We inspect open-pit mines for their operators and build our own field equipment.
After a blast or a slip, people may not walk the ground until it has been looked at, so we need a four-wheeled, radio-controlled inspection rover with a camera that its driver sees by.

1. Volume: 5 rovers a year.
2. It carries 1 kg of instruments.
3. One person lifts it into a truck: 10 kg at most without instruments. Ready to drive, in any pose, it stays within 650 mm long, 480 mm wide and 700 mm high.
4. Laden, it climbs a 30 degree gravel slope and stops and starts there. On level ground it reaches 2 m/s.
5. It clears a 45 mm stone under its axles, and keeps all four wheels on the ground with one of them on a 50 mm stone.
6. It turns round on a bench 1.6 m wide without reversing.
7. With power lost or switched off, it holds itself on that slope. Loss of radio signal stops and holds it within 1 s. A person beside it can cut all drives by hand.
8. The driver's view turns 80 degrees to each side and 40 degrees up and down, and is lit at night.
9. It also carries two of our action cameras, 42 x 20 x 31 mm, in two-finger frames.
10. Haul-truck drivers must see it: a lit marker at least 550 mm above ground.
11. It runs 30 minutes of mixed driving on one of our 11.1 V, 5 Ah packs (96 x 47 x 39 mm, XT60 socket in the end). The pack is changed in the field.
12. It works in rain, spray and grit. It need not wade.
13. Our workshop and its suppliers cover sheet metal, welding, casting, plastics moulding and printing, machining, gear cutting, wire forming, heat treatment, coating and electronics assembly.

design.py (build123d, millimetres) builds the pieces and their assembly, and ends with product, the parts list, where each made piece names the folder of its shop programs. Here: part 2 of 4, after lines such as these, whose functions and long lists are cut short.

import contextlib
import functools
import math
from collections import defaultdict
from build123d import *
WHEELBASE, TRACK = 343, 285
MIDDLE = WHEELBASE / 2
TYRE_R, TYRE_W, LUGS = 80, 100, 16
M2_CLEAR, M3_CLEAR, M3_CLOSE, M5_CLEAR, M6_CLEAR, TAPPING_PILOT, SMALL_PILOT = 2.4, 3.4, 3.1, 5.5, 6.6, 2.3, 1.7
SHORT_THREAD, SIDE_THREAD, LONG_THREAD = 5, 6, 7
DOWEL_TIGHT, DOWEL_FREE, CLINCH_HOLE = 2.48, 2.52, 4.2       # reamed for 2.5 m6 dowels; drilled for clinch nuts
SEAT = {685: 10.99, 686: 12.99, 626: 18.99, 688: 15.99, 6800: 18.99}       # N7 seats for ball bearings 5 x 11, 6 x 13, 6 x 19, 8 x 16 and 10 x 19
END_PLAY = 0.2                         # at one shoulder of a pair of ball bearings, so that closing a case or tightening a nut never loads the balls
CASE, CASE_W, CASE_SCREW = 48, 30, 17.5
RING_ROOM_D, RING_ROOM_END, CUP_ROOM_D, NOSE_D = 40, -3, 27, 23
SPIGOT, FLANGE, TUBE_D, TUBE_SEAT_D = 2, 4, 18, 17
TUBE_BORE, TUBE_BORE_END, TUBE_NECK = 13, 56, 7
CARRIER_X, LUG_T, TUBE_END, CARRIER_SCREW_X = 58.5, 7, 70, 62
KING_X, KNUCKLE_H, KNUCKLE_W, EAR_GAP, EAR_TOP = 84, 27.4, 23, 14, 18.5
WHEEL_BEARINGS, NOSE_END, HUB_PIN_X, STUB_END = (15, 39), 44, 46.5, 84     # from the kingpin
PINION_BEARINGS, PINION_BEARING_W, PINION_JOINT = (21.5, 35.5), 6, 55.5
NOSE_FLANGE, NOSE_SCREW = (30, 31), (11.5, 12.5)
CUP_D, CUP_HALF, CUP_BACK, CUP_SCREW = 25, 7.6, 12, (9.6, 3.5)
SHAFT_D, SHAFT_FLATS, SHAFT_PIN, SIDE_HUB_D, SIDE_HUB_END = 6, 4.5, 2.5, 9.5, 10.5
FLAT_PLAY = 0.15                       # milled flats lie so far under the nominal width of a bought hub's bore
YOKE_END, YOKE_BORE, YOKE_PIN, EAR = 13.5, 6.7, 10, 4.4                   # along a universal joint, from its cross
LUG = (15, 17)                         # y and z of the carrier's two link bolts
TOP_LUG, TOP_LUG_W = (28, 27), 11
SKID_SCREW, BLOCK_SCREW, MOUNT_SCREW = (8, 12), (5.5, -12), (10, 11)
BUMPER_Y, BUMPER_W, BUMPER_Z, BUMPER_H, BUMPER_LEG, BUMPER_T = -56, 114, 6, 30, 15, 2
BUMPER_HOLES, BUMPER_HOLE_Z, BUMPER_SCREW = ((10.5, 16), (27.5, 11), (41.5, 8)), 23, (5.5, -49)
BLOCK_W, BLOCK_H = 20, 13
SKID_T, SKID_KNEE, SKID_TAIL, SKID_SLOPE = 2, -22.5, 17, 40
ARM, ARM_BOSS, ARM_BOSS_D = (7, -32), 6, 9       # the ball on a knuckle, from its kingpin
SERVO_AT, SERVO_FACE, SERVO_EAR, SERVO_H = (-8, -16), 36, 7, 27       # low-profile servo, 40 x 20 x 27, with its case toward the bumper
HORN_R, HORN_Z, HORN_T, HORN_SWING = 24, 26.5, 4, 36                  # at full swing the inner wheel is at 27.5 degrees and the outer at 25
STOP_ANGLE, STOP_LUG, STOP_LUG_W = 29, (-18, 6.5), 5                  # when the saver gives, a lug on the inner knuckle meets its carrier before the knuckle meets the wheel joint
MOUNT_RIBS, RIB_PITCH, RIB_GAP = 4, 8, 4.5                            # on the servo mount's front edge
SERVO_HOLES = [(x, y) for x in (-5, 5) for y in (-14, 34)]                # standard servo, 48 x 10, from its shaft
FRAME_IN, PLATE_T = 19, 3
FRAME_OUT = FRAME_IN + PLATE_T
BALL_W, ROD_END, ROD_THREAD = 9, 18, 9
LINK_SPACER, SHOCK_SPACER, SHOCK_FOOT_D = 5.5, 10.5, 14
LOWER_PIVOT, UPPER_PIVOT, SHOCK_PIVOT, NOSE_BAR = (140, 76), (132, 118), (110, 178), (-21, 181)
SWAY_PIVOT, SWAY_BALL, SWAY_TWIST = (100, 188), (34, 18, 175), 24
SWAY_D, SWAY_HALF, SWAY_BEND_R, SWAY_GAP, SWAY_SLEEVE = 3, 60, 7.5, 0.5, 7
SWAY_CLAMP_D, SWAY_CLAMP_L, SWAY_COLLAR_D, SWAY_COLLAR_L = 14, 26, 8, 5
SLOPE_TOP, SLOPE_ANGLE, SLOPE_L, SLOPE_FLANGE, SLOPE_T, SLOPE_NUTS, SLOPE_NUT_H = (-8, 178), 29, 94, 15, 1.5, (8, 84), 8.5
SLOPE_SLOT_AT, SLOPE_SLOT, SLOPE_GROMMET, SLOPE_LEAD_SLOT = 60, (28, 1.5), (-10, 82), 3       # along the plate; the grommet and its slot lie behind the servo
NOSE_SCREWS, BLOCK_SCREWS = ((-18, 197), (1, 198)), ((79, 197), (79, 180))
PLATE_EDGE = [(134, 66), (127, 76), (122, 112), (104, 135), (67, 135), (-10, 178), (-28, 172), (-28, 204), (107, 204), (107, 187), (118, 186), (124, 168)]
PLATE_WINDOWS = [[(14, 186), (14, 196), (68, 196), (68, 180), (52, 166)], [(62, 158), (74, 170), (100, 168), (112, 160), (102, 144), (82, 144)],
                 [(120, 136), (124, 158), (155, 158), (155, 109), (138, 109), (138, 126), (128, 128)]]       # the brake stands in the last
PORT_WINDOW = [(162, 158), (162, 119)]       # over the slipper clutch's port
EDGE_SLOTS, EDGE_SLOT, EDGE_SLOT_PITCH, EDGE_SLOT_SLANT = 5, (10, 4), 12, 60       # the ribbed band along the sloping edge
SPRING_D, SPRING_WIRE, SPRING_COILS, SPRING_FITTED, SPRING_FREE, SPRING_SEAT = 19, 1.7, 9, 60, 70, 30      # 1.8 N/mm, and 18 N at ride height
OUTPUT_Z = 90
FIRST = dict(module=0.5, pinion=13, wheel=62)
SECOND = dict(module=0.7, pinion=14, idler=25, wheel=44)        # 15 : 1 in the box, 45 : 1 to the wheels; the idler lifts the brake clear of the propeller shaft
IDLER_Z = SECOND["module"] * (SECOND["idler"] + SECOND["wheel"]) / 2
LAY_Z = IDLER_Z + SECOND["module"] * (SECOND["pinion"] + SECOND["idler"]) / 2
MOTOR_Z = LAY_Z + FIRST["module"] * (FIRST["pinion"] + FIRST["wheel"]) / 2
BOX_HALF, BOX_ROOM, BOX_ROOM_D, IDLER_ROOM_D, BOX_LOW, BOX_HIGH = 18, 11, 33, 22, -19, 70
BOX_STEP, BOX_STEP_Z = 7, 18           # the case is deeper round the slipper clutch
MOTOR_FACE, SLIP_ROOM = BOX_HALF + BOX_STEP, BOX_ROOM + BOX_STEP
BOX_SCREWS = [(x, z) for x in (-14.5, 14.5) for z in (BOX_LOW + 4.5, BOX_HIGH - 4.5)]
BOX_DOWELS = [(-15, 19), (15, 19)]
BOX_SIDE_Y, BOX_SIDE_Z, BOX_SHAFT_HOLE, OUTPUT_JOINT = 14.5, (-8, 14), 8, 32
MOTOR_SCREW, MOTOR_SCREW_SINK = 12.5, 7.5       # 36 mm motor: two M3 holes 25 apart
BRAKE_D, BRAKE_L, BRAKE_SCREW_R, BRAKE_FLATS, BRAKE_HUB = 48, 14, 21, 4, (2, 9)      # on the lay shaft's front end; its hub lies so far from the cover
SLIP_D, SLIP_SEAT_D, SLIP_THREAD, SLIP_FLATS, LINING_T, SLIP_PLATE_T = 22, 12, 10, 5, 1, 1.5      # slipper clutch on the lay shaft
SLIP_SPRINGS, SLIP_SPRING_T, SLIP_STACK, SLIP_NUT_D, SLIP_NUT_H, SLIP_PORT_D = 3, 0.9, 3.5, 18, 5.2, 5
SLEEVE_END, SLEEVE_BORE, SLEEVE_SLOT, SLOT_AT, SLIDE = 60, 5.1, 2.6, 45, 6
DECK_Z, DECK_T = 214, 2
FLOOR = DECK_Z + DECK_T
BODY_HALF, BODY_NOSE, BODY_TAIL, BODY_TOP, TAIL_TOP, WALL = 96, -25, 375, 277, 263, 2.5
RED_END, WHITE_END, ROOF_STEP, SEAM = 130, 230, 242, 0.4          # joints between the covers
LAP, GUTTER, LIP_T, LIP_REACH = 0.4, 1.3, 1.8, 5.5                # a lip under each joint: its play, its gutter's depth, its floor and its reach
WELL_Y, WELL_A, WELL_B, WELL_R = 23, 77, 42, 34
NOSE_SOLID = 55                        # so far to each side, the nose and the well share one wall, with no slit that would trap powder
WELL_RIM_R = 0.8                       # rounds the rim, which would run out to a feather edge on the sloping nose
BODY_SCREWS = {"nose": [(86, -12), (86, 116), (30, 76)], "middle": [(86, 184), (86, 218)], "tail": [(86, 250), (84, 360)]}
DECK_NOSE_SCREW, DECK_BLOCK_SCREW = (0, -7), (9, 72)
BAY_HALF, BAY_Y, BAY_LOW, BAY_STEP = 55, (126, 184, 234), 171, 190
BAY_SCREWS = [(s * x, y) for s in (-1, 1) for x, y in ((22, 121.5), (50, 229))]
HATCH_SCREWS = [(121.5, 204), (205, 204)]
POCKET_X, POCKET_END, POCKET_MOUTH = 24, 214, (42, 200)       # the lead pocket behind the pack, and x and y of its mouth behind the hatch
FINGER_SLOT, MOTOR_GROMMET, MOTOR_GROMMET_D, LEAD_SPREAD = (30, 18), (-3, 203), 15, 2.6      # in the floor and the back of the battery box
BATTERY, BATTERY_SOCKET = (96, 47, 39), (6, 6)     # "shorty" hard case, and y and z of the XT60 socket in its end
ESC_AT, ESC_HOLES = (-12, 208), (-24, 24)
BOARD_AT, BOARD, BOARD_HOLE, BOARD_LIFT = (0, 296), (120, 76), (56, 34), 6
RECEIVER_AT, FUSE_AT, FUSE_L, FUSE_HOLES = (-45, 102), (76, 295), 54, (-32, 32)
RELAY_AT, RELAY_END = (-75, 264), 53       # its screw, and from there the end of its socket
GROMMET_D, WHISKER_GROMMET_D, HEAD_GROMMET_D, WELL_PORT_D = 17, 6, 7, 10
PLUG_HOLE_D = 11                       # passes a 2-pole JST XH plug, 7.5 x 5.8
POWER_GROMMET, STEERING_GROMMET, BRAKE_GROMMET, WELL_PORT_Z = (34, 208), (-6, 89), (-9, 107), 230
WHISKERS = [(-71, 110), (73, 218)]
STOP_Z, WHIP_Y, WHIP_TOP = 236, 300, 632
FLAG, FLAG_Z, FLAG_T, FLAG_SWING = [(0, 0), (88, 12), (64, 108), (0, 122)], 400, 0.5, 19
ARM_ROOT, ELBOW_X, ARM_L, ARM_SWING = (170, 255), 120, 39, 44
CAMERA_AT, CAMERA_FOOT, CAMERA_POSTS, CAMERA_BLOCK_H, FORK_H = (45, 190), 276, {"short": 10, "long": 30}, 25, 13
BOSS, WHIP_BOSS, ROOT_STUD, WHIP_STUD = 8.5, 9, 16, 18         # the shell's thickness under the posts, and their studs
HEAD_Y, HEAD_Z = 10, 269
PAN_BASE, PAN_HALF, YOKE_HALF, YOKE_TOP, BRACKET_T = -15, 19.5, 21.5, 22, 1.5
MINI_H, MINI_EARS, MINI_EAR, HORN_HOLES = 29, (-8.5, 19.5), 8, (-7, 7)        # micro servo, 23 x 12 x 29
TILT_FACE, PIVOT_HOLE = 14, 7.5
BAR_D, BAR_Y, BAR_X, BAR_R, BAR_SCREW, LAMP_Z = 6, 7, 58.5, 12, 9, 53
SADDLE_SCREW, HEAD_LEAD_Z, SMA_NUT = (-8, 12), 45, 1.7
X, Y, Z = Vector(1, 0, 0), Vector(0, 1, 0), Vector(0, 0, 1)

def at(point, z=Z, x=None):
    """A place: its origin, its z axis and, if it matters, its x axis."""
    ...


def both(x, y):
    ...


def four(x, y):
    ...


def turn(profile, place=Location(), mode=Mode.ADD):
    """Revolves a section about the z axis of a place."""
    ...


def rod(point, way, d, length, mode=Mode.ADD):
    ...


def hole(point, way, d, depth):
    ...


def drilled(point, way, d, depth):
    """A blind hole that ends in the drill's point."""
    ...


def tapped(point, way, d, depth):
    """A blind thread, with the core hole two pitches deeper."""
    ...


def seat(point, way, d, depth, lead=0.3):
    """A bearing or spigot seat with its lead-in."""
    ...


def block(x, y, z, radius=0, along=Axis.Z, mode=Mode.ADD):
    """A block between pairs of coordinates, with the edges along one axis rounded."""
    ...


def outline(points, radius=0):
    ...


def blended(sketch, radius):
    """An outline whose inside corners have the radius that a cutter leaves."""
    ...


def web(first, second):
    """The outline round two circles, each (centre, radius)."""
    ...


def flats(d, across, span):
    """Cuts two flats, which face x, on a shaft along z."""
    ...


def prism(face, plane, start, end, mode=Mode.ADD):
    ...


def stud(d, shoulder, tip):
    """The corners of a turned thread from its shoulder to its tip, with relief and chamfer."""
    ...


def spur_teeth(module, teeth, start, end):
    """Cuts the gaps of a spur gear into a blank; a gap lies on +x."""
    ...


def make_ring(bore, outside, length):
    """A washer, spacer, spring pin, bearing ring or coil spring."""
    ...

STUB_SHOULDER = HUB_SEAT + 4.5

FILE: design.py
STUB_AXLE = [(0, YOKE_BORE), (SHAFT_D / 2, YOKE_BORE, 0.3), (SHAFT_D / 2, YOKE_END), (5.2, YOKE_END, 0.3), (5.2, WHEEL_BEARINGS[0]), (4, WHEEL_BEARINGS[0]), (4, NOSE_END - 0.5), (3.98, NOSE_END), (3.98, STUB_SHOULDER, 0.3), *stud(6, STUB_SHOULDER, STUB_END)]


def make_stub_axle():
    with BuildPart() as stub:
        turn(STUB_AXLE)
        hole((0, -5, YOKE_PIN), Y, SHAFT_PIN, 10)
        hole((0, -5, HUB_PIN_X), Y, SHAFT_PIN, 10)
    return stub.part


FLAT_END, HALF_FLATS = SIDE_HUB_END + 0.5, SHAFT_FLATS - FLAT_PLAY
HALF_SHAFT = [(0, 3), (SHAFT_D / 2, 3, 0.3), (SHAFT_D / 2, KING_X - YOKE_BORE, 0.3), (0, KING_X - YOKE_BORE)]


def make_half_shaft():
    with BuildPart() as shaft:
        turn(HALF_SHAFT)
        flats(SHAFT_D, HALF_FLATS, (0, FLAT_END))
        hole((0, -SHAFT_D, KING_X - YOKE_PIN), Y, SHAFT_PIN, 2 * SHAFT_D)
    return shaft.part


CUP_BORE, CUP_RECESS, CUP_RECESS_END = SHAFT_D + 0.1, SIDE_HUB_D + 0.1, SIDE_HUB_END + 0.1
CUP_SHOULDER = CASE_W / 2 - SPIGOT - END_PLAY       # the mesh pushes the ring gear against the other bearing
DIFF_CUP = [(CUP_RECESS / 2, -CUP_HALF), (CUP_D / 2, -CUP_HALF, 0.3), (CUP_D / 2, CUP_BACK, 2), (6.2, CUP_BACK), (6.2, CUP_SHOULDER), (5, CUP_SHOULDER), (5, 18, 0.3), (CUP_BORE / 2, 18),
            (CUP_BORE / 2, CUP_RECESS_END), (CUP_RECESS / 2, CUP_RECESS_END)]


def make_differential_cup():
    with BuildPart() as cup:
        turn(DIFF_CUP)
        block((-CUP_HALF, CUP_HALF), (-CUP_HALF, CUP_HALF), (-CUP_HALF, CUP_HALF), 2.6, mode=Mode.SUBTRACT)
        for way in (X, Y):
            hole(way * -CUP_D / 2, way, DOWEL_TIGHT, CUP_D)
        for x, y in four(*CUP_SCREW):
            tapped((x, y, -CUP_HALF), Z, 2, 6.5)
    return cup.part


def case_section():
    with BuildSketch(mode=Mode.PRIVATE) as section:
        RectangleRounded(CASE, CASE, CASE / 2 - CASE_SCREW)
    return section.sketch


def make_axle_case():
    side, face = CASE_W / 2, CASE / 2
    with BuildPart() as case:
        prism(case_section(), Plane.YZ, -side, side)
        prism(blended(case_section() + web(((12, 15), 6), (TOP_LUG, 5)), 4.2), Plane.YZ, -TOP_LUG_W / 2, TOP_LUG_W / 2)
        for s in (-1, 1):
            seat((side * s, 0, 0), X * -s, RING_ROOM_D, side + RING_ROOM_END if s < 0 else SPIGOT + 0.2)
            for y, z in four(CASE_SCREW, CASE_SCREW):
                tapped((side * s, y, z), X * -s, 3, LONG_THREAD)
            tapped((BLOCK_SCREW[0] * s, -face, BLOCK_SCREW[1]), Y, 3, SHORT_THREAD)
            tapped((MOUNT_SCREW[0], MOUNT_SCREW[1] * s, face), -Z, 3, LONG_THREAD)
        for x, y in four(*SKID_SCREW):
            tapped((x, y, -face), Z, 3, SHORT_THREAD)
        for x, z in four(*NOSE_SCREW):
            tapped((x, face, z), -Y, 3, SHORT_THREAD)
        hole((-side, 0, 0), X, CUP_ROOM_D, CASE_W)
        seat((0, face, 0), -Y, NOSE_D, face - 6)
        hole((-side, *TOP_LUG), X, M3_CLOSE, CASE_W)
    return case.part


FLANGE_X = CASE_W / 2
FLANGE_R = 32
AXLE_TUBE = [(TUBE_BORE / 2, FLANGE_X + 4), (8, FLANGE_X + 4), (8, FLANGE_X + 3), (SEAT[6800] / 2, FLANGE_X + 3), (SEAT[6800] / 2, FLANGE_X - SPIGOT, 0.3), (RING_ROOM_D / 2 - 0.02, FLANGE_X - SPIGOT, 0.3), (RING_ROOM_D / 2 - 0.02, FLANGE_X), (FLANGE_R, FLANGE_X),
             (FLANGE_R, FLANGE_X + FLANGE), (14, FLANGE_X + FLANGE), (TUBE_D / 2, 36), (TUBE_D / 2, CARRIER_X), (TUBE_SEAT_D / 2 - 0.02, CARRIER_X), (TUBE_SEAT_D / 2 - 0.02, TUBE_END, 0.4),
             (SEAT[686] / 2, TUBE_END, 0.3), (SEAT[686] / 2, TUBE_END - 5), (5.5, TUBE_END - 5), (5.5, TUBE_END - 5.5), (TUBE_NECK / 2, TUBE_END - 5.5),
             (TUBE_NECK / 2, TUBE_BORE_END + 0.3 * (TUBE_BORE - TUBE_NECK)), (TUBE_BORE / 2, TUBE_BORE_END)]


def make_axle_tube():
    with BuildPart() as tube:
        turn(AXLE_TUBE)
        prism(case_section(), Plane.XY, 0, TUBE_END, Mode.INTERSECT)
        for x, y in four(CASE_SCREW, CASE_SCREW):
            hole((x, y, FLANGE_X), Z, M3_CLEAR, FLANGE)
        hole((-TUBE_D / 2, 0, CARRIER_SCREW_X), X, 3, TUBE_D)
    return tube.part


NOSE_FRONT, NOSE_BACK, NOSE_FLANGE_R = PINION_BEARINGS[0], PINION_BEARINGS[1] + PINION_BEARING_W, 21
PINION_HOUSING = [(8, NOSE_FRONT + PINION_BEARING_W), (SEAT[626] / 2, NOSE_FRONT + PINION_BEARING_W), (SEAT[626] / 2, NOSE_FRONT, 0.3), (NOSE_D / 2 - 0.02, NOSE_FRONT, 0.3), (NOSE_D / 2 - 0.02, CASE / 2),
                  (NOSE_FLANGE_R, CASE / 2), (NOSE_FLANGE_R, CASE / 2 + FLANGE), (12, CASE / 2 + FLANGE), (12, NOSE_BACK, 0.5), (SEAT[626] / 2, NOSE_BACK, 0.3), (SEAT[626] / 2, PINION_BEARINGS[1]), (8, PINION_BEARINGS[1])]


def make_pinion_housing():
    with BuildPart() as housing:
        turn(PINION_HOUSING)
        with BuildSketch():
            RectangleRounded(*NOSE_FLANGE, 3)
        extrude(amount=NOSE_BACK, mode=Mode.INTERSECT)
        for x, y in four(*NOSE_SCREW):
            hole((x, y, CASE / 2), Z, M3_CLEAR, FLANGE)
    return housing.part


def make_knuckle_carrier():
    side = KNUCKLE_W / 2
    hub = outline([(-side, -EAR_TOP), (side, -EAR_TOP), (side, EAR_TOP), (-side, EAR_TOP)])
    lugs = [web(((4, 11 * s), 5), ((LUG[0], LUG[1] * s), 5)) for s in (-1, 1)]
    with BuildPart() as carrier:
        prism(hub, Plane.YZ, CARRIER_X, TUBE_END)
        prism(blended(lugs[0] + hub + lugs[1], 4.2), Plane.YZ, CARRIER_X, CARRIER_X + LUG_T)
        for s in (-1, 1):
            prism(web(((TUBE_END - 5, 0), 10.5), ((KING_X, 0), 5.5)) & outline([(TUBE_END, -side), (KING_X + 6, -side), (KING_X + 6, side), (TUBE_END, side)]), Plane.XY, EAR_GAP * s, EAR_TOP * s)
            hole((CARRIER_X, LUG[0], LUG[1] * s), X, M3_CLOSE, LUG_T)
        seat((CARRIER_X, 0, 0), X, TUBE_SEAT_D, TUBE_END - CARRIER_X)
        hole((KING_X, 0, -EAR_TOP), Z, 5, 2 * EAR_TOP)
        hole((CARRIER_SCREW_X, -side, 0), Y, M3_CLOSE, KNUCKLE_W)
    return carrier.part


def make_knuckle():
    """Origin on the kingpin line; the same piece serves both sides, turned over."""
    side, inner, outer = KNUCKLE_W / 2, *WHEEL_BEARINGS
    tip, root = STOP_LUG
    stop = Rot(0, 0, -STOP_ANGLE) * outline([(tip, side), (root, side), (root, side + STOP_LUG_W), (tip, side + STOP_LUG_W)])
    with BuildPart() as knuckle:
        block((-5, 14), (-side, side), (-KNUCKLE_H / 2, KNUCKLE_H / 2))
        rod((14, 0, 0), X, 22, NOSE_END - 14)
        prism(blended(web((ARM, ARM_BOSS_D / 2), ((4, -6), 6)) + outline([(-5, -side), (14, -side), (14, side), (-5, side)]) + stop, 3.2), Plane.XY, -2.5, 2.5)
        rod((*ARM, -ARM_BOSS), Z, ARM_BOSS_D, 2 * ARM_BOSS)
        seat((-5, 0, 0), X, 18.5, inner + 5, 1.3)
        seat((inner, 0, 0), X, SEAT[688], 5)
        seat((NOSE_END, 0, 0), -X, SEAT[688], NOSE_END - outer + END_PLAY)       # this bearing is pressed by both rings until it meets the spacer
        hole((inner, 0, 0), X, 13.5, outer - inner)
        hole((0, 0, -KNUCKLE_H / 2), Z, 3, KNUCKLE_H)
        hole((*ARM, -ARM_BOSS), Z, 4, 2 * ARM_BOSS)
    return knuckle.part


def bush(d, length, flange_d, flange=1):
    return [(M3_CLOSE / 2, 0), (d / 2, 0, 0.2), (d / 2, length), (flange_d / 2, length), (flange_d / 2, length + flange, 0.2), (M3_CLOSE / 2, length + flange)]


def spacer(bore, outside, length):
    return [(bore / 2, 0), (outside / 2, 0, 0.2), (outside / 2, length, 0.2), (bore / 2, length)]


def link(d, centres):
    """A rod between two ball ends, along z from the first ball."""
    return [*stud(4, ROD_END, ROD_END - ROD_THREAD)[::-1], (d / 2, ROD_END, 0.3), (d / 2, centres - ROD_END, 0.3), *stud(4, centres - ROD_END, centres - ROD_END + ROD_THREAD)]


def turned(profile):
    with BuildPart() as piece:
        turn(profile)
    return piece.part


KINGPIN_L = EAR_TOP + 0.05 - KNUCKLE_H / 2
KINGPIN_BUSH, BEARING_SPACER = bush(4.95, KINGPIN_L, 8), spacer(8.1, 10.4, WHEEL_BEARINGS[1] - WHEEL_BEARINGS[0] - 5)
PINION_SPACER = spacer(6.1, 9, PINION_BEARINGS[1] - PINION_BEARINGS[0] - PINION_BEARING_W)


def make_kingpin_bush():
    return turned(KINGPIN_BUSH)


def make_bearing_spacer():
    return turned(BEARING_SPACER)


def make_pinion_spacer():
    return turned(PINION_SPACER)


def make_servo_mount():
    (x, y), top = SERVO_AT, SERVO_FACE + SERVO_EAR
    ribbed = MOUNT_RIBS * RIB_PITCH - RIB_GAP
    with BuildPart() as mount:
        prism(outline([(x - ribbed / 2, BUMPER_Y), (x + ribbed / 2, BUMPER_Y), (x + ribbed / 2, -32), (14, -22), (14, 19), (x - ribbed / 2, 19)], 1), Plane.XY, top - 4, top)
        block((6, 14), (-16, 16), (CASE / 2, top), 2)
        block((x - 10.3, x + 10.3), (y - 30.3, y + 10.3), (top - 4, top), 2.1, mode=Mode.SUBTRACT)
        with BuildSketch(Plane.XY.offset(top)):
            with Locations((x, BUMPER_Y)):
                with GridLocations(RIB_PITCH, 0, MOUNT_RIBS - 1, 1):
                    SlotOverall(6, RIB_GAP, rotation=90)
        extrude(amount=-4, mode=Mode.SUBTRACT)
        for u, v in SERVO_HOLES:
            hole((x - u, y - v, top), -Z, 3, 4)
        for s in (-1, 1):
            hole((MOUNT_SCREW[0], MOUNT_SCREW[1] * s, top), -Z, M3_CLEAR, top)
    return mount.part


def make_bumper_block():
    half, back = BLOCK_W / 2, -CASE / 2
    with BuildPart() as bracket:
        prism(outline([(BUMPER_Y + 1, BUMPER_Z), (BUMPER_Y + 1, BUMPER_Z - BLOCK_H), (back - 4, BUMPER_Z - BLOCK_H), (back - 4, -16), (back, -16), (back, BUMPER_Z)]), Plane.YZ, -half, half)
        for s in (-1, 1):
            hole((BLOCK_SCREW[0] * s, back, BLOCK_SCREW[1]), -Y, M3_CLEAR, 4)
            tapped((BUMPER_SCREW[0] * s, BUMPER_SCREW[1], BUMPER_Z), -Z, 3, LONG_THREAD)
    return bracket.part


def make_bumper():
    half = BUMPER_W / 2
    with BuildPart() as bumper:
        block((-half, half), (BUMPER_Y, BUMPER_Y + BUMPER_T), (BUMPER_Z, BUMPER_Z + BUMPER_H))
        block((-half, half), (BUMPER_Y, BUMPER_Y + BUMPER_LEG), (BUMPER_Z, BUMPER_Z + BUMPER_T))
        for s in (-1, 1):
            for x, d in BUMPER_HOLES:
                hole((x * s, BUMPER_Y, BUMPER_HOLE_Z), Y, d, BUMPER_T)
            hole((BUMPER_SCREW[0] * s, BUMPER_SCREW[1], BUMPER_Z), Z, M3_CLEAR, BUMPER_T)
    return bumper.part


# ================================================================ sheet pieces: a flat blank and its bends
K_FACTOR = 0.38


def allowance(t, angle):
    """The length of blank in a bend with an inside radius of one thickness."""
    return math.radians(angle) * t * (1 + K_FACTOR)


def fold(blank, t, bends):
    """Builds a bent piece from its blank, which lies on z = 0. bends: (x where the bend starts, +1 or -1 for the side, angle)."""
    part = lambda a, b: blank & Face.make_rect(abs(b - a), 1000, Plane(((a + b) / 2, 0, 0)))
    starts = {side: x for x, side, _ in bends}
    prism(part(starts.get(-1, -500), starts.get(1, 500)), Plane.XY, 0, t)
    for x, side, angle in bends:
        length, axis = allowance(t, angle), Axis((x, 0, 2 * t), (0, -side, 0))
        for strip in part(x, x + side * length).faces():
            box = strip.bounding_box()
            revolve(Face.make_rect(box.size.Y, t, Plane((x, box.center().Y, t / 2), Y, X)), axis, angle)
        for flange in part(x + side * length, 500 * side).faces():
            add(Solid.extrude(flange, Z * t).translate((-side * length, 0, 0)).rotate(axis, angle))


SKID_BENDS = [(-SKID_KNEE - SKID_T * math.tan(math.radians(22.5)), 1, 45)]


def skid_blank():
    """x runs forward from the axle."""
    knee = SKID_BENDS[0][0] + allowance(SKID_T, 45)
    half = [(-SKID_TAIL, 18), (knee + 1, 18), (knee + 7, 37), (knee + SKID_SLOPE - 4, 55), (knee + SKID_SLOPE, 55), (knee + SKID_SLOPE, BLOCK_W / 2 + 0.5), (knee + 19, BLOCK_W / 2 + 0.5)]
    with BuildSketch() as blank:
        add(outline(half + [(x, -y) for x, y in half[::-1]], 1))
        with Locations(*[(y, x) for x, y in four(*SKID_SCREW)]):
            Circle(M3_CLEAR / 2, mode=Mode.SUBTRACT)
    return blank.sketch


def make_axle_skid():
    blank = skid_blank()
    with BuildPart() as skid:
        fold(blank, SKID_T, SKID_BENDS)
    return skid.part


def channel(half, t):
    """The two bends of a U of that outside half width."""
    return [(s * (half - 2 * t), s, 90) for s in (-1, 1)]


def up_flange(half, t, height):
    """Where a point at that height above the underside of a U lies in its blank."""
    return half - 2 * t + allowance(t, 90) + height - 2 * t


SLOPE_BENDS = channel(FRAME_IN, SLOPE_T)


def slope_blank():
    with BuildSketch() as blank:
        with Locations((0, SLOPE_L / 2)):
            RectangleRounded(2 * up_flange(FRAME_IN, SLOPE_T, SLOPE_FLANGE), SLOPE_L, 2)
        with Locations(*[p for y in SLOPE_NUTS for p in both(up_flange(FRAME_IN, SLOPE_T, SLOPE_NUT_H), y)]):
            Circle(CLINCH_HOLE / 2, mode=Mode.SUBTRACT)
        with Locations((0, SLOPE_SLOT_AT)):
            SlotOverall(*SLOPE_SLOT, mode=Mode.SUBTRACT)
        with Locations(SLOPE_GROMMET):
            Circle(WHISKER_GROMMET_D / 2, mode=Mode.SUBTRACT)
            Rectangle(SLOPE_LEAD_SLOT, SLOPE_L, align=(Align.CENTER, Align.MIN), mode=Mode.SUBTRACT)      # the servo's lead slips in from the edge, with its plug on
    return blank.sketch


def make_slope_plate():
    blank = slope_blank()
    with BuildPart() as plate:
        fold(blank, SLOPE_T, SLOPE_BENDS)
    return plate.part


SLOPE = Pos(0, *SLOPE_TOP) * Rot(-SLOPE_ANGLE, 0, 0)
SLOPE_SCREWS = [tuple((SLOPE * Pos(0, y, SLOPE_NUT_H)).position)[1:] for y in SLOPE_NUTS]
BOX_SIDE_SCREWS = [(MIDDLE - BOX_SIDE_Y, OUTPUT_Z + z) for z in BOX_SIDE_Z]


def fore_and_aft(points):
    return [*points, *[(WHEELBASE - y, z) for y, z in points[::-1]]]


def side_plate_blank():
    with BuildSketch() as blank:
        add(outline(fore_and_aft(PLATE_EDGE), 4))
        for window in PLATE_WINDOWS:
            add(outline(window, 3), mode=Mode.SUBTRACT)
            add(outline([(WHEELBASE - y, z) for y, z in window], 3), mode=Mode.SUBTRACT)
        add(outline(fore_and_aft(PORT_WINDOW), 3), mode=Mode.SUBTRACT)
        with BuildSketch(mode=Mode.PRIVATE) as slots:
            with Locations(Pos(*SLOPE_TOP) * Rot(0, 0, -SLOPE_ANGLE) * Pos(sum(SLOPE_NUTS) / 2, SLOPE_NUT_H)):
                with GridLocations(EDGE_SLOT_PITCH, 0, EDGE_SLOTS, 1):
                    SlotOverall(*EDGE_SLOT, rotation=EDGE_SLOT_SLANT)
        add(slots.sketch, mode=Mode.SUBTRACT)
        add(slots.sketch.mirror(Plane.YZ.offset(MIDDLE)), mode=Mode.SUBTRACT)
        for places, d in (([LOWER_PIVOT, SHOCK_PIVOT, NOSE_BAR, *NOSE_SCREWS, *BLOCK_SCREWS, *SLOPE_SCREWS, *BOX_SIDE_SCREWS], M3_CLEAR), ([UPPER_PIVOT], 3), ([SWAY_PIVOT], SWAY_SLEEVE + 0.6)):
            with Locations(*fore_and_aft(places)):
                Circle(d / 2, mode=Mode.SUBTRACT)
    return blank.sketch


def make_side_plate():
    blank = side_plate_blank()
    with BuildPart() as plate:
        extrude(blank, PLATE_T)
    return plate.part


SWAY_L = math.dist(SWAY_PIVOT, SWAY_BALL[1:])
SWAY_EYE = at((SWAY_L, 0, SWAY_BALL[0]), (SWAY_L, 0, SWAY_BALL[0] - SWAY_HALF), Z)       # the drop link's ball, with z along the leg
SWAY_TIP = BALL_W / 2 + SWAY_COLLAR_L + 0.5


def make_sway_bar():
    """Half a bar: music wire along z from the frame's middle, bent to a leg that lies toward +x."""
    tip = (SWAY_EYE * Pos(0, 0, SWAY_TIP)).position
    with BuildPart() as bar:
        with BuildLine(Plane.XZ) as path:
            FilletPolyline((0, SWAY_GAP / 2), (0, SWAY_HALF), (tip.X, tip.Z), radius=SWAY_BEND_R)
        with BuildSketch(Plane.XY.offset(SWAY_GAP / 2)):
            Circle(SWAY_D / 2)
        sweep(path=path.line)
    return bar.part


STEERING_GROMMETS = [STEERING_GROMMET, (-STEERING_GROMMET[0], WHEELBASE - STEERING_GROMMET[1])]
BOARD_POSTS = [(BOARD_AT[0] + x, BOARD_AT[1] + y) for x, y in four(*BOARD_HOLE)]
INSTRUMENT_STUDS = [(x, MIDDLE + y) for x, y in four(60, 27)]        # flush underneath, where pack and hatch slide out


def deck_blank():
    fore_aft = lambda x, y: both(x, y) + both(x, WHEELBASE - y)
    offset_from = lambda place, holes: [(place[0] + u, place[1] + v) for u, v in holes]
    screws = [*[p for places in BODY_SCREWS.values() for x, y in places for p in both(x, y)], *fore_aft(*DECK_BLOCK_SCREW), DECK_NOSE_SCREW, (0, WHEELBASE - DECK_NOSE_SCREW[1]), *BAY_SCREWS, *STAND_SCREWS,
              *offset_from(ESC_AT, [(x, 0) for x in ESC_HOLES]), *offset_from(FUSE_AT, [(0, y) for y in FUSE_HOLES]), RELAY_AT]
    with BuildSketch() as blank:
        with Locations((0, (BODY_NOSE + BODY_TAIL) / 2)):
            RectangleRounded(2 * BODY_HALF, BODY_TAIL - BODY_NOSE, 6)
        for places, d in ((screws, M3_CLEAR), ([POWER_GROMMET, *STEERING_GROMMETS], GROMMET_D), (WHISKERS, WHISKER_GROMMET_D), ([BRAKE_GROMMET], PLUG_HOLE_D), (BOARD_POSTS, CLINCH_HOLE), (INSTRUMENT_STUDS, 3), (both(50, WELL_Y), 5)):
            with Locations(*places):
                Circle(d / 2, mode=Mode.SUBTRACT)
    return blank.sketch


def make_deck():
    blank = deck_blank()
    with BuildPart() as deck:
        extrude(blank, DECK_T)
    return deck.part


PAN_BENDS, YOKE_BENDS = channel(PAN_HALF, BRACKET_T), channel(YOKE_HALF, BRACKET_T)


def pan_bracket_blank():
    pivot, short = up_flange(PAN_HALF, BRACKET_T, -PAN_BASE), up_flange(PAN_HALF, BRACKET_T, 6.4)
    with BuildSketch() as blank:
        add(outline([(short, -11), (short, 17), (-short, 17), (-pivot - 5, 4), (-pivot - 5, -4), (-short, -11)], 2))
        for places, d in (([(0, y) for y in HORN_HOLES], M2_CLEAR), ([(SADDLE_SCREW[0], y) for y in (-7, SADDLE_SCREW[1])], M2_CLEAR), ([(0, 0)], 4.6), ([(-pivot, 0)], CLINCH_HOLE)):
            with Locations(*places):
                Circle(d / 2, mode=Mode.SUBTRACT)
    return blank.sketch


def make_pan_bracket():
    blank = pan_bracket_blank()
    with BuildPart() as bracket:
        fold(blank, BRACKET_T, PAN_BENDS)
    return bracket.part


def tilt_yoke_blank():
    """It is fitted upside down, so +x of the blank is the rover's right."""
    pivot = up_flange(YOKE_HALF, BRACKET_T, YOKE_TOP)
    with BuildSketch() as blank:
        add(outline([(-pivot - 7, -11), (pivot + 7, -11), (pivot + 7, 11), (-pivot - 7, 11)], 4.5))
        for places, d in (([(-pivot, y) for y in HORN_HOLES], M2_CLEAR), ([(-pivot, 0)], 4.6), ([(pivot, 0)], PIVOT_HOLE), (both(BAR_SCREW, BAR_Y), M3_CLEAR)):
            with Locations(*places):
                Circle(d / 2, mode=Mode.SUBTRACT)
    return blank.sketch


def make_tilt_yoke():
    blank = tilt_yoke_blank()
    with BuildPart() as yoke:
        fold(blank, BRACKET_T, YOKE_BENDS)
    return yoke.part


SLEEVE_R, SLEEVE_WRAP = 4.05, 290


def make_flag():
    """Cloth in the xz plane; its hoist is rolled into a sleeve round the z axis."""
    with BuildPart() as flag:
        prism(outline(FLAG), Plane.XZ, SLEEVE_R, SLEEVE_R + FLAG_T)
        with BuildSketch(Plane.YZ):
            with Locations((-SLEEVE_R - FLAG_T / 2, FLAG[3][1] / 2)):
                Rectangle(FLAG_T, FLAG[3][1])
        revolve(axis=Axis((0, 0, 0), -Z), revolution_arc=SLEEVE_WRAP)
    return flag.part


# ================================================================ links and spacers
LINK_X, SHOCK_X = FRAME_OUT + LINK_SPACER + BALL_W / 2, FRAME_OUT + SHOCK_SPACER + BALL_W / 2
BALLS = {   # the ball on the frame, and the ball on the axle
    "lower link": ((LINK_X, *LOWER_PIVOT), (CARRIER_X - BALL_W / 2, LUG[0], -LUG[1])),
    "upper link": ((LINK_X, *UPPER_PIVOT), (TOP_LUG_W / 2 + BALL_W / 2, *TOP_LUG)),
    "shock": ((SHOCK_X, *SHOCK_PIVOT), (CARRIER_X - BALL_W / 2, *LUG)),
    "drop link": (SWAY_BALL, (CARRIER_X - 1.5 * BALL_W, *LUG))}
CENTRES = {name: (Vector(top) - Vector(low) - Z * TYRE_R).length for name, (top, low) in BALLS.items()}
SHOCK_L = CENTRES["shock"]
COLLAR = SHOCK_L - SPRING_SEAT - SPRING_FITTED
TIE_BALL, DRAG_BALL = (*ARM, ARM_BOSS + BALL_W / 2), (*ARM, ARM_BOSS + 1.5 * BALL_W)
HORN_BALL = (HORN_R, 0, -BALL_W / 2)
CENTRES["tie rod"] = 2 * (KING_X + ARM[0])
CENTRES["drag link"] = math.dist((SERVO_AT[0], SERVO_AT[1] - HORN_R, HORN_Z + HORN_BALL[2]), (KING_X + ARM[0], *DRAG_BALL[1:]))
RODS = {name: link(d, CENTRES[name]) for name, d in (("lower link", 7), ("upper link", 7), ("drop link", 5), ("tie rod", 5), ("drag link", 5))}

SPACERS = {"link": spacer(M3_CLOSE, 7, LINK_SPACER),
           "shock": [(M3_CLOSE / 2, 0), (SHOCK_FOOT_D / 2, 0, 0.2), (SHOCK_FOOT_D / 2, 1.5), (3.5, 5), (3.5, SHOCK_SPACER, 0.2), (M3_CLOSE / 2, SHOCK_SPACER)]}      # its wide foot takes the bending off the screw
CROSS_SPACER = [(0, -FRAME_IN), (4, -FRAME_IN, 0.3), (4, FRAME_IN, 0.3), (0, FRAME_IN)]
CROSS_THREAD = 10


def make_lower_link():
    return turned(RODS["lower link"])


def make_upper_link():
    return turned(RODS["upper link"])


def make_drop_link():
    return turned(RODS["drop link"])


def make_tie_rod():
    return turned(RODS["tie rod"])


def make_drag_link():
    return turned(RODS["drag link"])


def make_link_spacer():
    return turned(SPACERS["link"])


def make_shock_spacer():
    return turned(SPACERS["shock"])


def make_cross_spacer():
    with BuildPart() as bar:
        turn(CROSS_SPACER)
        for s in (-1, 1):
            tapped((0, 0, FRAME_IN * s), Z * -s, 3, CROSS_THREAD)
    return bar.part


def spring_length(side):
    top, low = BALLS["shock"]
    return round((spot(SPRUNG, top, side) - spot(axle_place("front"), low, side)).length - COLLAR - SPRING_SEAT, 2)


def make_spring():
    return make_ring(SPRING_D - 2 * SPRING_WIRE, SPRING_D, spring_length(-1))


def make_loaded_spring():
    return make_ring(SPRING_D - 2 * SPRING_WIRE, SPRING_D, spring_length(1))


# ================================================================ gearbox and propeller shafts
def tip_radius(stage, gear):
    return stage["module"] * (stage[gear] / 2 + 1)


def gear_room(*circles):
    """The room round some of the gears; each is (its height, the room's diameter)."""
    with BuildSketch(Plane.XZ, mode=Mode.PRIVATE) as room:
        for z, d in circles:
            with Locations((0, z)):
                Circle(d / 2)
    return room.sketch


def gearbox_half(s):
    """The half on the side s of the parting y = 0."""
    deeper = BOX_STEP * (s > 0)
    block((-FRAME_IN, FRAME_IN), (0, (BOX_HALF + deeper) * s), (BOX_LOW, BOX_HIGH), 4.5, Axis.Y)
    extrude(gear_room((0, BOX_ROOM_D), (IDLER_Z, IDLER_ROOM_D)), BOX_ROOM, dir=Y * s, mode=Mode.SUBTRACT)
    extrude(gear_room((LAY_Z, BOX_ROOM_D), (MOTOR_Z, 16)), BOX_ROOM + deeper, dir=Y * s, mode=Mode.SUBTRACT)
    for y, z in ((BOX_ROOM, 0), (BOX_ROOM + deeper, LAY_Z)):
        seat((0, y * s, z), Y * s, SEAT[685], 5)
        hole((0, 0, z), Y * s, BOX_SHAFT_HOLE, MOTOR_FACE)       # an anvil backs the inner ring through it; the sealed bearing closes it
    for x, z in BOX_DOWELS:
        drilled((x, 0, z), Y * s, DOWEL_TIGHT if s > 0 else DOWEL_FREE, 6)
    for x in (-1, 1):
        hole((MOTOR_SCREW * x, 0, MOTOR_Z), Y * s, M3_CLEAR, MOTOR_FACE)
        for z in BOX_SIDE_Z:
            tapped((FRAME_IN * x, BOX_SIDE_Y * s, z), X * -x, 3, SIDE_THREAD)


def make_gearbox_case():
    with BuildPart() as case:
        gearbox_half(1)
        block((-FRAME_IN, FRAME_IN), (BOX_HALF, MOTOR_FACE), (BOX_LOW, BOX_STEP_Z), mode=Mode.SUBTRACT)
        seat((0, MOTOR_FACE, MOTOR_Z), -Y, 13, MOTOR_FACE, 0.3)
        hole(SLIP_PORT, -X, SLIP_PORT_D, 4)
        for x, z in BOX_SCREWS:
            tapped((x, 0, z), Y, 3, 10)
    return case.part


def make_gearbox_cover():
    with BuildPart() as cover:
        gearbox_half(-1)
        rod((0, -BOX_ROOM, IDLER_Z), Y, IDLER_HEAD_D, BOX_ROOM + IDLER_TEETH[0])
        hole((0, 0, IDLER_Z), -Y, IDLER_HOLE, BOX_HALF)
        for x, z in BOX_SCREWS:
            hole((x, 0, z), -Y, M3_CLEAR, BOX_HALF)
        for s in (-1, 1):
            hole((MOTOR_SCREW * s, -BOX_HALF, MOTOR_Z), Y, 6.5, MOTOR_SCREW_SINK)
            hole((0, -BOX_HALF, LAY_Z + BRAKE_SCREW_R * s), Y, 3, BOX_HALF - BOX_ROOM)
    return cover.part


GEAR_BORE, PRESS, IDLER_HOLE, IDLER_HEAD_D = 6, 0.035, 4.97, 6.8
LAY_TEETH, IDLER_TEETH, OUTPUT_TEETH, SPUR_TEETH, SPUR_WEB = (-10.5, 0), (-10.5, -0.5), (-10, -2), (9, 15), (12.5, 15)
SLIP_PLATE_Z = SPUR_WEB[0] - LINING_T - SLIP_PLATE_T
SLIP_NUT_Z = SLIP_PLATE_Z - SLIP_STACK - SLIP_NUT_H       # 1.3 of free thread lies behind it, so it backs right off the springs
SLIP_PORT = (FRAME_IN, SLIP_NUT_Z + SLIP_NUT_H / 2, LAY_Z)
SHAFT_END, LAY_END, HUB_SEAT_D = OUTPUT_JOINT - YOKE_BORE, -BOX_HALF - BRAKE_HUB[1], GEAR_BORE - 0.02
FREE_SHOULDER = BOX_ROOM - END_PLAY       # the lay shaft's front one and the output shaft's rear one
LAY_SHAFT = [(0, LAY_END), (2.5, LAY_END, 0.3), (2.5, -FREE_SHOULDER), (3.3, -FREE_SHOULDER), (3.3, LAY_TEETH[0]), *[(tip_radius(SECOND, "pinion"), z) for z in LAY_TEETH], (HUB_SEAT_D / 2, LAY_TEETH[1]),
             (HUB_SEAT_D / 2, SLIP_ROOM, 0.15), (2.5, SLIP_ROOM), (2.5, SLIP_ROOM + 5, 0.3), (0, SLIP_ROOM + 5)]
LAY_FLATS = {BRAKE_FLATS - FLAT_PLAY: (LAY_END, 0.5 - BOX_HALF - BRAKE_HUB[0]), SLIP_FLATS - FLAT_PLAY: (LAY_TEETH[1], SLIP_ROOM)}
IDLER_PIN = [(0, -BOX_HALF + 0.3), (2.5, -BOX_HALF + 0.3, 0.4), (2.5, IDLER_TEETH[1]), (IDLER_HEAD_D / 2, IDLER_TEETH[1]), (IDLER_HEAD_D / 2, IDLER_TEETH[1] + 1.5, 0.3), (0, IDLER_TEETH[1] + 1.5)]
IDLER_GEAR = [(SEAT[685] / 2, IDLER_TEETH[0], 0.3), *[(tip_radius(SECOND, "idler"), z) for z in IDLER_TEETH], (SEAT[685] / 2, IDLER_TEETH[1], 0.3)]
OUTPUT_SHAFT = [(0, -SHAFT_END), (2.5, -SHAFT_END, 0.3), (2.5, -BOX_ROOM), ((GEAR_BORE + PRESS) / 2, -BOX_ROOM, 0.2), ((GEAR_BORE + PRESS) / 2, OUTPUT_TEETH[1]), (4, OUTPUT_TEETH[1]),
                (4, BOX_ROOM - 1), (3.3, BOX_ROOM - 1), (3.3, FREE_SHOULDER), (2.5, FREE_SHOULDER), (2.5, SHAFT_END, 0.3), (0, SHAFT_END)]
OUTPUT_GEAR = [(GEAR_BORE / 2, OUTPUT_TEETH[0], 0.3), *[(tip_radius(SECOND, "wheel"), z) for z in OUTPUT_TEETH], (GEAR_BORE / 2, OUTPUT_TEETH[1], 0.3)]
SPUR_GEAR = [(SLIP_SEAT_D / 2, SPUR_WEB[0]), (SLIP_D / 2 + 1, SPUR_WEB[0], 0.6), (SLIP_D / 2 + 1, SPUR_TEETH[0], 0.3), *[(tip_radius(FIRST, "wheel"), z) for z in SPUR_TEETH], (SLIP_SEAT_D / 2, SPUR_WEB[1], 0.3)]


def make_lay_shaft():
    with BuildPart() as shaft:
        turn(LAY_SHAFT)
        spur_teeth(SECOND["module"], SECOND["pinion"], *LAY_TEETH)
        for across, span in LAY_FLATS.items():
            flats(GEAR_BORE, across, span)
    return shaft.part


def make_idler_gear():
    with BuildPart() as gear:
        turn(IDLER_GEAR)
        spur_teeth(SECOND["module"], SECOND["idler"], *IDLER_TEETH)
    return gear.part


def make_idler_pin():
    return turned(IDLER_PIN)


def make_output_shaft():
    with BuildPart() as shaft:
        turn(OUTPUT_SHAFT)
        for s in (-1, 1):
            hole((0, -3, (OUTPUT_JOINT - YOKE_PIN) * s), Y, 2, 6)
    return shaft.part


def make_spur_gear():
    with BuildPart() as gear:
        turn(SPUR_GEAR)
        spur_teeth(FIRST["module"], FIRST["wheel"], *SPUR_TEETH)
    return gear.part


def make_output_gear():
    with BuildPart() as gear:
        turn(OUTPUT_GEAR)
        spur_teeth(SECOND["module"], SECOND["wheel"], *OUTPUT_TEETH)
    return gear.part


PROP_L = math.hypot(MIDDLE - OUTPUT_JOINT - PINION_JOINT, OUTPUT_Z - TYRE_R)
PROP_SLEEVE = [(0, YOKE_BORE), (2.5, YOKE_BORE, 0.3), (2.5, YOKE_END), (4.5, YOKE_END, 0.5), (4.5, SLEEVE_END, 0.5), (0, SLEEVE_END)]
PROP_SLIDER = [(0, YOKE_BORE), (2.5, YOKE_BORE, 0.3), (2.5, PROP_L - SLOT_AT + 7, 0.3), (0, PROP_L - SLOT_AT + 7)]
SLEEVE_DEPTH = SLEEVE_END - SLOT_AT + 8 + SLIDE


def make_propeller_sleeve():
    with BuildPart() as sleeve:
        turn(PROP_SLEEVE)
        drilled((0, 0, SLEEVE_END), -Z, SLEEVE_BORE, SLEEVE_DEPTH)
        hole((0, -3, YOKE_PIN), Y, 2, 6)
        with BuildSketch(Plane.XZ):
            with Locations((0, SLOT_AT)):
                SlotCenterToCenter(2 * SLIDE, SLEEVE_SLOT, rotation=90)
        extrude(amount=5, both=True, mode=Mode.SUBTRACT)
    return sleeve.part


def make_propeller_slider():
    with BuildPart() as slider:
        turn(PROP_SLIDER)
        hole((0, -3, YOKE_PIN), Y, 2, 6)
        hole((0, -3, PROP_L - SLOT_AT), Y, SHAFT_PIN, 6)
    return slider.part


# ================================================================ printed pieces of the frame
def side_pilots(places):
    for y, z in places:
        for s in (-1, 1):
            hole((FRAME_IN * s, y, z), X * -s, TAPPING_PILOT, 8)


def make_nose_block():
    with BuildPart() as nose:
        prism(outline([(-30, 187), (-11, 187), (-4, 193), (8, 193), (8, 205), (-22, 205), (-30, 198)], 3), Plane.YZ, -FRAME_IN, FRAME_IN)
        turn([(0, 0), (10, 0, 1.5), (10, 7), (12.5, 8), (12.5, 38), (0, 38)], at((0, -33, 200), Y))
        hole((0, -33, 200), Y, 14, 1.5)
        block((-7, 7), (-13, -1), (200, DECK_Z), 3)
        block((-11, 11), (-35, -24), (186.5, 190.5), 1.5)        # a chin under the boss, and its tongue before the nose bar
        block((-8, 8), (-28.5, NOSE_BAR[0] - 4.4), (NOSE_BAR[1] - 2, 188), 1, Axis.Y)
        side_pilots(NOSE_SCREWS)
        hole((*DECK_NOSE_SCREW, DECK_Z), -Z, TAPPING_PILOT, 9)
    return nose.part


def make_sway_block():
    """An arch that carries the deck. Its legs bear the sway bar in two sleeves that pass through the side plates, and locate the bar's clamp."""
    clamp = SWAY_CLAMP_L / 2 + 0.4
    with BuildPart() as bearer:
        prism(outline([(66, DECK_Z), (66, 192), (74, 175), (84, 175), (105, 183), (105, 194), (78, 206), (78, DECK_Z)], 2), Plane.YZ, -FRAME_IN, FRAME_IN)
        rod((-FRAME_OUT - 1, *SWAY_PIVOT), X, SWAY_SLEEVE, 2 * (FRAME_OUT + 1))
        block((-11, 11), (60, 110), (170, 203), 3, Axis.Y, Mode.SUBTRACT)
        block((-11, 11), (78, 110), (170, DECK_Z), mode=Mode.SUBTRACT)
        block((-clamp, clamp), (85, 110), (170, DECK_Z), mode=Mode.SUBTRACT)
        for s in (-1, 1):
            seat(((FRAME_OUT + 1) * s, *SWAY_PIVOT), X * -s, SWAY_D + 0.5, FRAME_OUT)
        side_pilots(BLOCK_SCREWS)
        for x, y in both(*DECK_BLOCK_SCREW):
            hole((x, y, DECK_Z), -Z, TAPPING_PILOT, 9)
    return bearer.part


BATTERY_AT = (WALL + 0.5 + BATTERY[0] / 2 - BAY_HALF, BAY_Y[0] + WALL + 0.5 + BATTERY[1] / 2, BAY_LOW + WALL + BATTERY[2] / 2)


def finger_slot(play):
    """Under the pack's end, so that a finger draws it out; a tongue on the hatch shuts it."""
    length, wide = FINGER_SLOT
    with BuildSketch(mode=Mode.PRIVATE) as slot:
        with Locations((BAY_HALF, BATTERY_AT[1])):
            SlotOverall(2 * (length - play), wide - 2 * play)
            Rectangle(length, wide, align=(Align.MIN, Align.CENTER), mode=Mode.SUBTRACT)
    return slot.sketch


def pocket_side(wall):
    """The rear edge of the lead pocket in side view, from below; with a wall, of the room inside it."""
    return [(POCKET_END - 10 - wall / 2, BAY_LOW + wall), (POCKET_END - wall, BAY_STEP - 4 + wall / 3)]


def make_battery_box():
    """Both battery leads hang in a loop in a pocket behind the pack. It opens to the hatch, so plug and leads lie clear of the pack's way."""
    front, step, back = BAY_Y
    inner, room_end = BAY_HALF - WALL, front + WALL + 1 + BATTERY[1]
    with BuildPart() as box:
        prism(outline([(front, DECK_Z + 9), (front, BAY_LOW), (step - 4, BAY_LOW), (step, BAY_STEP), (back, BAY_STEP), (back, DECK_Z + 9)], 3), Plane.YZ, -BAY_HALF, BAY_HALF)
        block((-BAY_HALF, BAY_HALF), (front - 11, front + 1), (DECK_Z - 16, DECK_Z), 3)
        prism(outline([(room_end, BAY_LOW), *pocket_side(0), (POCKET_END, BAY_STEP + 1), (room_end, BAY_STEP + 1)]), Plane.YZ, POCKET_X, BAY_HALF)
        block((-60, 60), (100, 250), (DECK_Z, DECK_Z + 10), mode=Mode.SUBTRACT)
        block((-inner, BAY_HALF), (front + WALL, room_end), (BAY_LOW + WALL, DECK_Z), mode=Mode.SUBTRACT)
        block((-inner + 7, inner - 7), (room_end + WALL, back - WALL), (BAY_STEP + WALL, DECK_Z), 3, mode=Mode.SUBTRACT)
        prism(outline([(room_end + WALL, BAY_LOW + WALL), *pocket_side(WALL), (POCKET_END - WALL, BAY_STEP + 4), (room_end + WALL, BAY_STEP + 4)]), Plane.YZ, POCKET_X + WALL, inner, Mode.SUBTRACT)
        block((POCKET_MOUTH[0], BAY_HALF), (room_end - 1, POCKET_MOUTH[1]), (BAY_LOW + WALL, DECK_Z), mode=Mode.SUBTRACT)
        hole((MOTOR_GROMMET[0], back, MOTOR_GROMMET[1]), -Y, MOTOR_GROMMET_D, WALL + 1)
        prism(finger_slot(0), Plane.XY, BAY_LOW, BAY_LOW + WALL, Mode.SUBTRACT)
        for drain in ((-42, BATTERY_AT[1], BAY_LOW), (-42, ESC_AT[1], BAY_STEP), (POCKET_X + 7, step, BAY_LOW)):
            hole(drain, Z, 3, WALL)
        for x, y in BAY_SCREWS:
            hole((x, y, DECK_Z), -Z, TAPPING_PILOT, 8)
        for y, z in HATCH_SCREWS:
            hole((BAY_HALF, y, z), -X, 4, 6.5)
    return box.part


def make_battery_hatch():
    front, step, _ = BAY_Y
    with BuildPart() as hatch:
        prism(outline([(front - 10, DECK_Z - 1), (front - 10, DECK_Z - 16), (front, BAY_LOW), *pocket_side(0), (POCKET_END, DECK_Z - 1)], 3), Plane.YZ, BAY_HALF, BAY_HALF + WALL)
        block((BATTERY_AT[0] + BATTERY[0] / 2 + 0.3, BAY_HALF), (front + 8, step - 14), (BAY_LOW + 6, BAY_LOW + 12))       # keeps the pack in place
        prism(finger_slot(0.3), Plane.XY, BAY_LOW, BAY_LOW + WALL - 0.3)
        for y, z in HATCH_SCREWS:
            hole((BAY_HALF, y, z), X, M3_CLEAR, WALL)
    return hatch.part


# ================================================================ body
@functools.cache
def skin(wall):
    """The body's outside, or with a wall the room inside it."""
    low, half, top, tail = FLOOR - wall, BODY_HALF - wall, BODY_TOP - wall, TAIL_TOP - wall

    def crowned(high):
        with BuildSketch(Plane.XZ, mode=Mode.PRIVATE) as section:
            with BuildLine():
                flank_top, eave = (half - 3, high - 14), (-half + 3, high - 14)
                Polyline(flank_top, (half, FLOOR), (half, low - 1), (-half, low - 1), (-half, FLOOR), eave)
                ThreePointArc(eave, (0, high), flank_top)
            make_face()
            fillet(section.vertices().group_by(Axis.Y)[-1], 10 - wall)
        return section.sketch

    with BuildPart(mode=Mode.PRIVATE) as shape:
        extrude(crowned(top), BODY_NOSE - 1, dir=Y)
        extrude(crowned(top), ROOF_STEP - wall, dir=Y)
        extrude(crowned(tail), BODY_TAIL, dir=Y)
        with BuildSketch(Plane.YZ):
            with BuildLine():
                nose, brow, end = BODY_NOSE + wall, (95, top + 1), BODY_TAIL - wall
                Polyline((nose, FLOOR + 4), (nose, low), (end, low), (end, tail - 9))
                TangentArc((end, tail - 9), (end - 10, tail + 1), tangent=(0, 1))
                Polyline((end - 10, tail + 1), (end - 10, top + 1), brow)
                Bezier(brow, (nose + 45, top + 1), (nose, top - 20), (nose, FLOOR + 4))
            make_face()
        extrude(amount=BODY_HALF + 1, both=True, mode=Mode.INTERSECT)
        block((-half - 0.5, half + 0.5), (BODY_NOSE + wall - 0.5, BODY_TAIL - wall + 0.5), (low - 2, top + 2), 7 - wall, mode=Mode.INTERSECT)
    return shape.part


def well(grow):
    with BuildSketch(mode=Mode.PRIVATE) as oval:
        with Locations((0, WELL_Y)):
            RectangleRounded(2 * (WELL_A + grow), 2 * (WELL_B + grow), WELL_R + grow)
    return oval.sketch


@functools.cache
def shell():
    outside, inside = skin(0), skin(WALL)
    with BuildPart(mode=Mode.PRIVATE) as room:
        add(inside)
        prism(well(WALL), Plane.XY, DECK_Z - 5, BODY_TOP + 5, Mode.SUBTRACT)
        block((-NOSE_SOLID, NOSE_SOLID), (BODY_NOSE, WELL_Y), (DECK_Z - 5, BODY_TOP + 5), mode=Mode.SUBTRACT)
        for places in BODY_SCREWS.values():
            for x, y in places:
                for s in (-1, 1):
                    reach = (x - 4.5, BODY_HALF) if x > 50 else (x - 4.5, x + 4.5)
                    block([s * v for v in reach], (y - 4.5 if x > 50 else y - 17, y + 4.5), (DECK_Z - 5, FLOOR + 11), 3, mode=Mode.SUBTRACT)
    with BuildPart(mode=Mode.PRIVATE) as body:
        add(outside)
        add(room.part, mode=Mode.SUBTRACT)
        prism(well(0), Plane.XY, DECK_Z, BODY_TOP + 5, Mode.SUBTRACT)
        oval = well(0).faces()[0].outer_wire()
        on_rim = lambda point: point.Z > FLOOR + 1 and oval.distance_to((point.X, point.Y, 0)) < 0.01
        fillet(body.edges().filter_by(lambda edge: all(on_rim(edge @ k) for k in (0, 0.5, 1))), WELL_RIM_R)
        for places in BODY_SCREWS.values():
            for x, y in places:
                for s in (-1, 1):
                    hole((x * s, y, FLOOR), Z, TAPPING_PILOT, 9)
    return body.part


def seam(y):
    """The fingered joint between red and white, in side view."""
    return [(y, DECK_Z), *[(y + dy, z + dz) for z in (222, 240) for dy, dz in ((0, 0), (8, 2), (8, 8), (0, 10))], (y, BODY_TOP + 5)]


def layer(outer, inner, x, y, low):
    """What lies between two depths under the body's skin, within x and y and above low."""
    above, below = skin(outer), skin(inner)
    with BuildPart(mode=Mode.PRIVATE) as strip:
        block(x, y, (low, BODY_TOP))
        add(above, mode=Mode.INTERSECT)
        add(below, mode=Mode.SUBTRACT)
    return strip.part


def gutter(lip, root, channel, low=FLOOR):
    """A lip that reaches under the next cover, with a channel that leads off what the joint lets through. Each is its span in x and y."""
    add(layer(WALL + LAP, WALL + LAP + GUTTER + LIP_T, *lip, low))
    add(layer(WALL - 1, WALL + 1, *root, low))
    add(layer(WALL + LAP / 2, WALL + LAP + GUTTER, *channel, low), mode=Mode.SUBTRACT)


def make_left_nose():
    whole = shell()
    with BuildPart() as nose:
        add(whole)
        prism(outline([(BODY_NOSE - 1, BODY_TOP + 5), (BODY_NOSE - 1, DECK_Z), *seam(RED_END)]), Plane.YZ, SEAM, BODY_HALF + 1, Mode.INTERSECT)
        hole((0, WELL_Y, WELL_PORT_Z), Y, WELL_PORT_D, WELL_B + 4)      # half of the port for the head's leads, so the half comes off past them
    return nose.part


def make_right_nose():
    left = make_left_nose()
    with BuildPart() as nose:
        add(left.mirror(Plane.YZ))
        start, end = WELL_Y + WELL_B + WALL + LAP, RED_END - LIP_REACH - LAP      # it drains forward, through the joint into the well
        gutter(((-LIP_REACH, LIP_REACH), (start, end)), ((-LIP_REACH, -3), (start, end)), ((-3, 3), (start - 1, end - 2)), WELL_PORT_Z + 20)
    return nose.part


def pad(point, way, d, depth):
    """Thickens the shell from inside round a post, to spread its moment."""
    within = skin(1)
    with BuildPart(mode=Mode.PRIVATE) as thick:
        rod(point, way, d, depth)
        add(within, mode=Mode.INTERSECT)
    add(thick.part)


def post_seat(point, way, boss_d, pad_d, depth, screw):
    pad(point, way, pad_d, depth)
    rod(point, way, boss_d, depth)
    hole(point, way, screw, depth)


def make_middle_cover():
    whole = shell()
    with BuildPart() as cover:
        add(whole)
        prism(outline([(WHITE_END, BODY_TOP + 5), (WHITE_END, DECK_Z), *seam(RED_END + SEAM)]), Plane.YZ, -BODY_HALF - 1, BODY_HALF + 1, Mode.INTERSECT)
        across = (-BODY_HALF, BODY_HALF)
        for edge, root in ((RED_END - LIP_REACH, RED_END + 14), (WHITE_END + LIP_REACH, WHITE_END - 7)):
            way = math.copysign(1, edge - root)
            gutter((across, (root, edge)), (across, (root, root + 3 * way)), (across, (root + 3 * way, edge - 2 * way)))
        for s in (-1, 1):
            post_seat((BODY_HALF * s, *ARM_ROOT), X * -s, 15, 44, BOSS, M5_CLEAR)
            post_seat((CAMERA_AT[0] * s, CAMERA_AT[1], CAMERA_FOOT), -Z, 18, 56, BOSS, M5_CLEAR)
    return cover.part


WHIP_FOOT, WHIP_LEAD_Y = TAIL_TOP + 1, WHIP_Y + 21


def make_tail_cover():
    whole = shell()
    with BuildPart() as cover:
        add(whole)
        block((-BODY_HALF - 1, BODY_HALF + 1), (WHITE_END + SEAM, BODY_TAIL + 1), (DECK_Z, BODY_TOP + 5), mode=Mode.INTERSECT)
        post_seat((0, WHIP_Y, WHIP_FOOT), -Z, 26, 90, WHIP_BOSS, M6_CLEAR)
        rod((0, WHIP_LEAD_Y, WHIP_FOOT), -Z, PLUG_HOLE_D + 9, WALL)        # a flat seat for the grommet of the whip's lead
        hole((0, WHIP_LEAD_Y, WHIP_FOOT), -Z, PLUG_HOLE_D, WALL)
        hole((0, WHIP_LEAD_Y, WHIP_FOOT - DECK_T), -Z, PLUG_HOLE_D + 5, WHIP_BOSS)
        hole((0, BODY_TAIL, STOP_Z), -Y, 22.4, 4)
    return cover.part


POSTS = {name: spacer(5.2, 8, length) for name, length in CAMERA_POSTS.items()}


def make_short_camera_post():
    return turned(POSTS["short"])


def make_long_camera_post():
    return turned(POSTS["long"])


def make_camera_block():
    with BuildPart() as riser:
        prism(outline([(-6, 0), (6, 0), (10, 8), (10, 17), (8, 19), (11, 21), (11, CAMERA_BLOCK_H), (-11, CAMERA_BLOCK_H), (-11, 21), (-8, 19), (-10, 17), (-10, 8)], 0.8), Plane.XZ, -9, 9)
        for s in (-1, 1):
            hole((0, 9 * s, 11), Y * -s, 9, 1.5)
        hole((0, 0, 0), Z, M5_CLEAR, CAMERA_BLOCK_H)
    return riser.part


# ================================================================ head
STAND_SCREWS = both(11, HEAD_Y + 6)
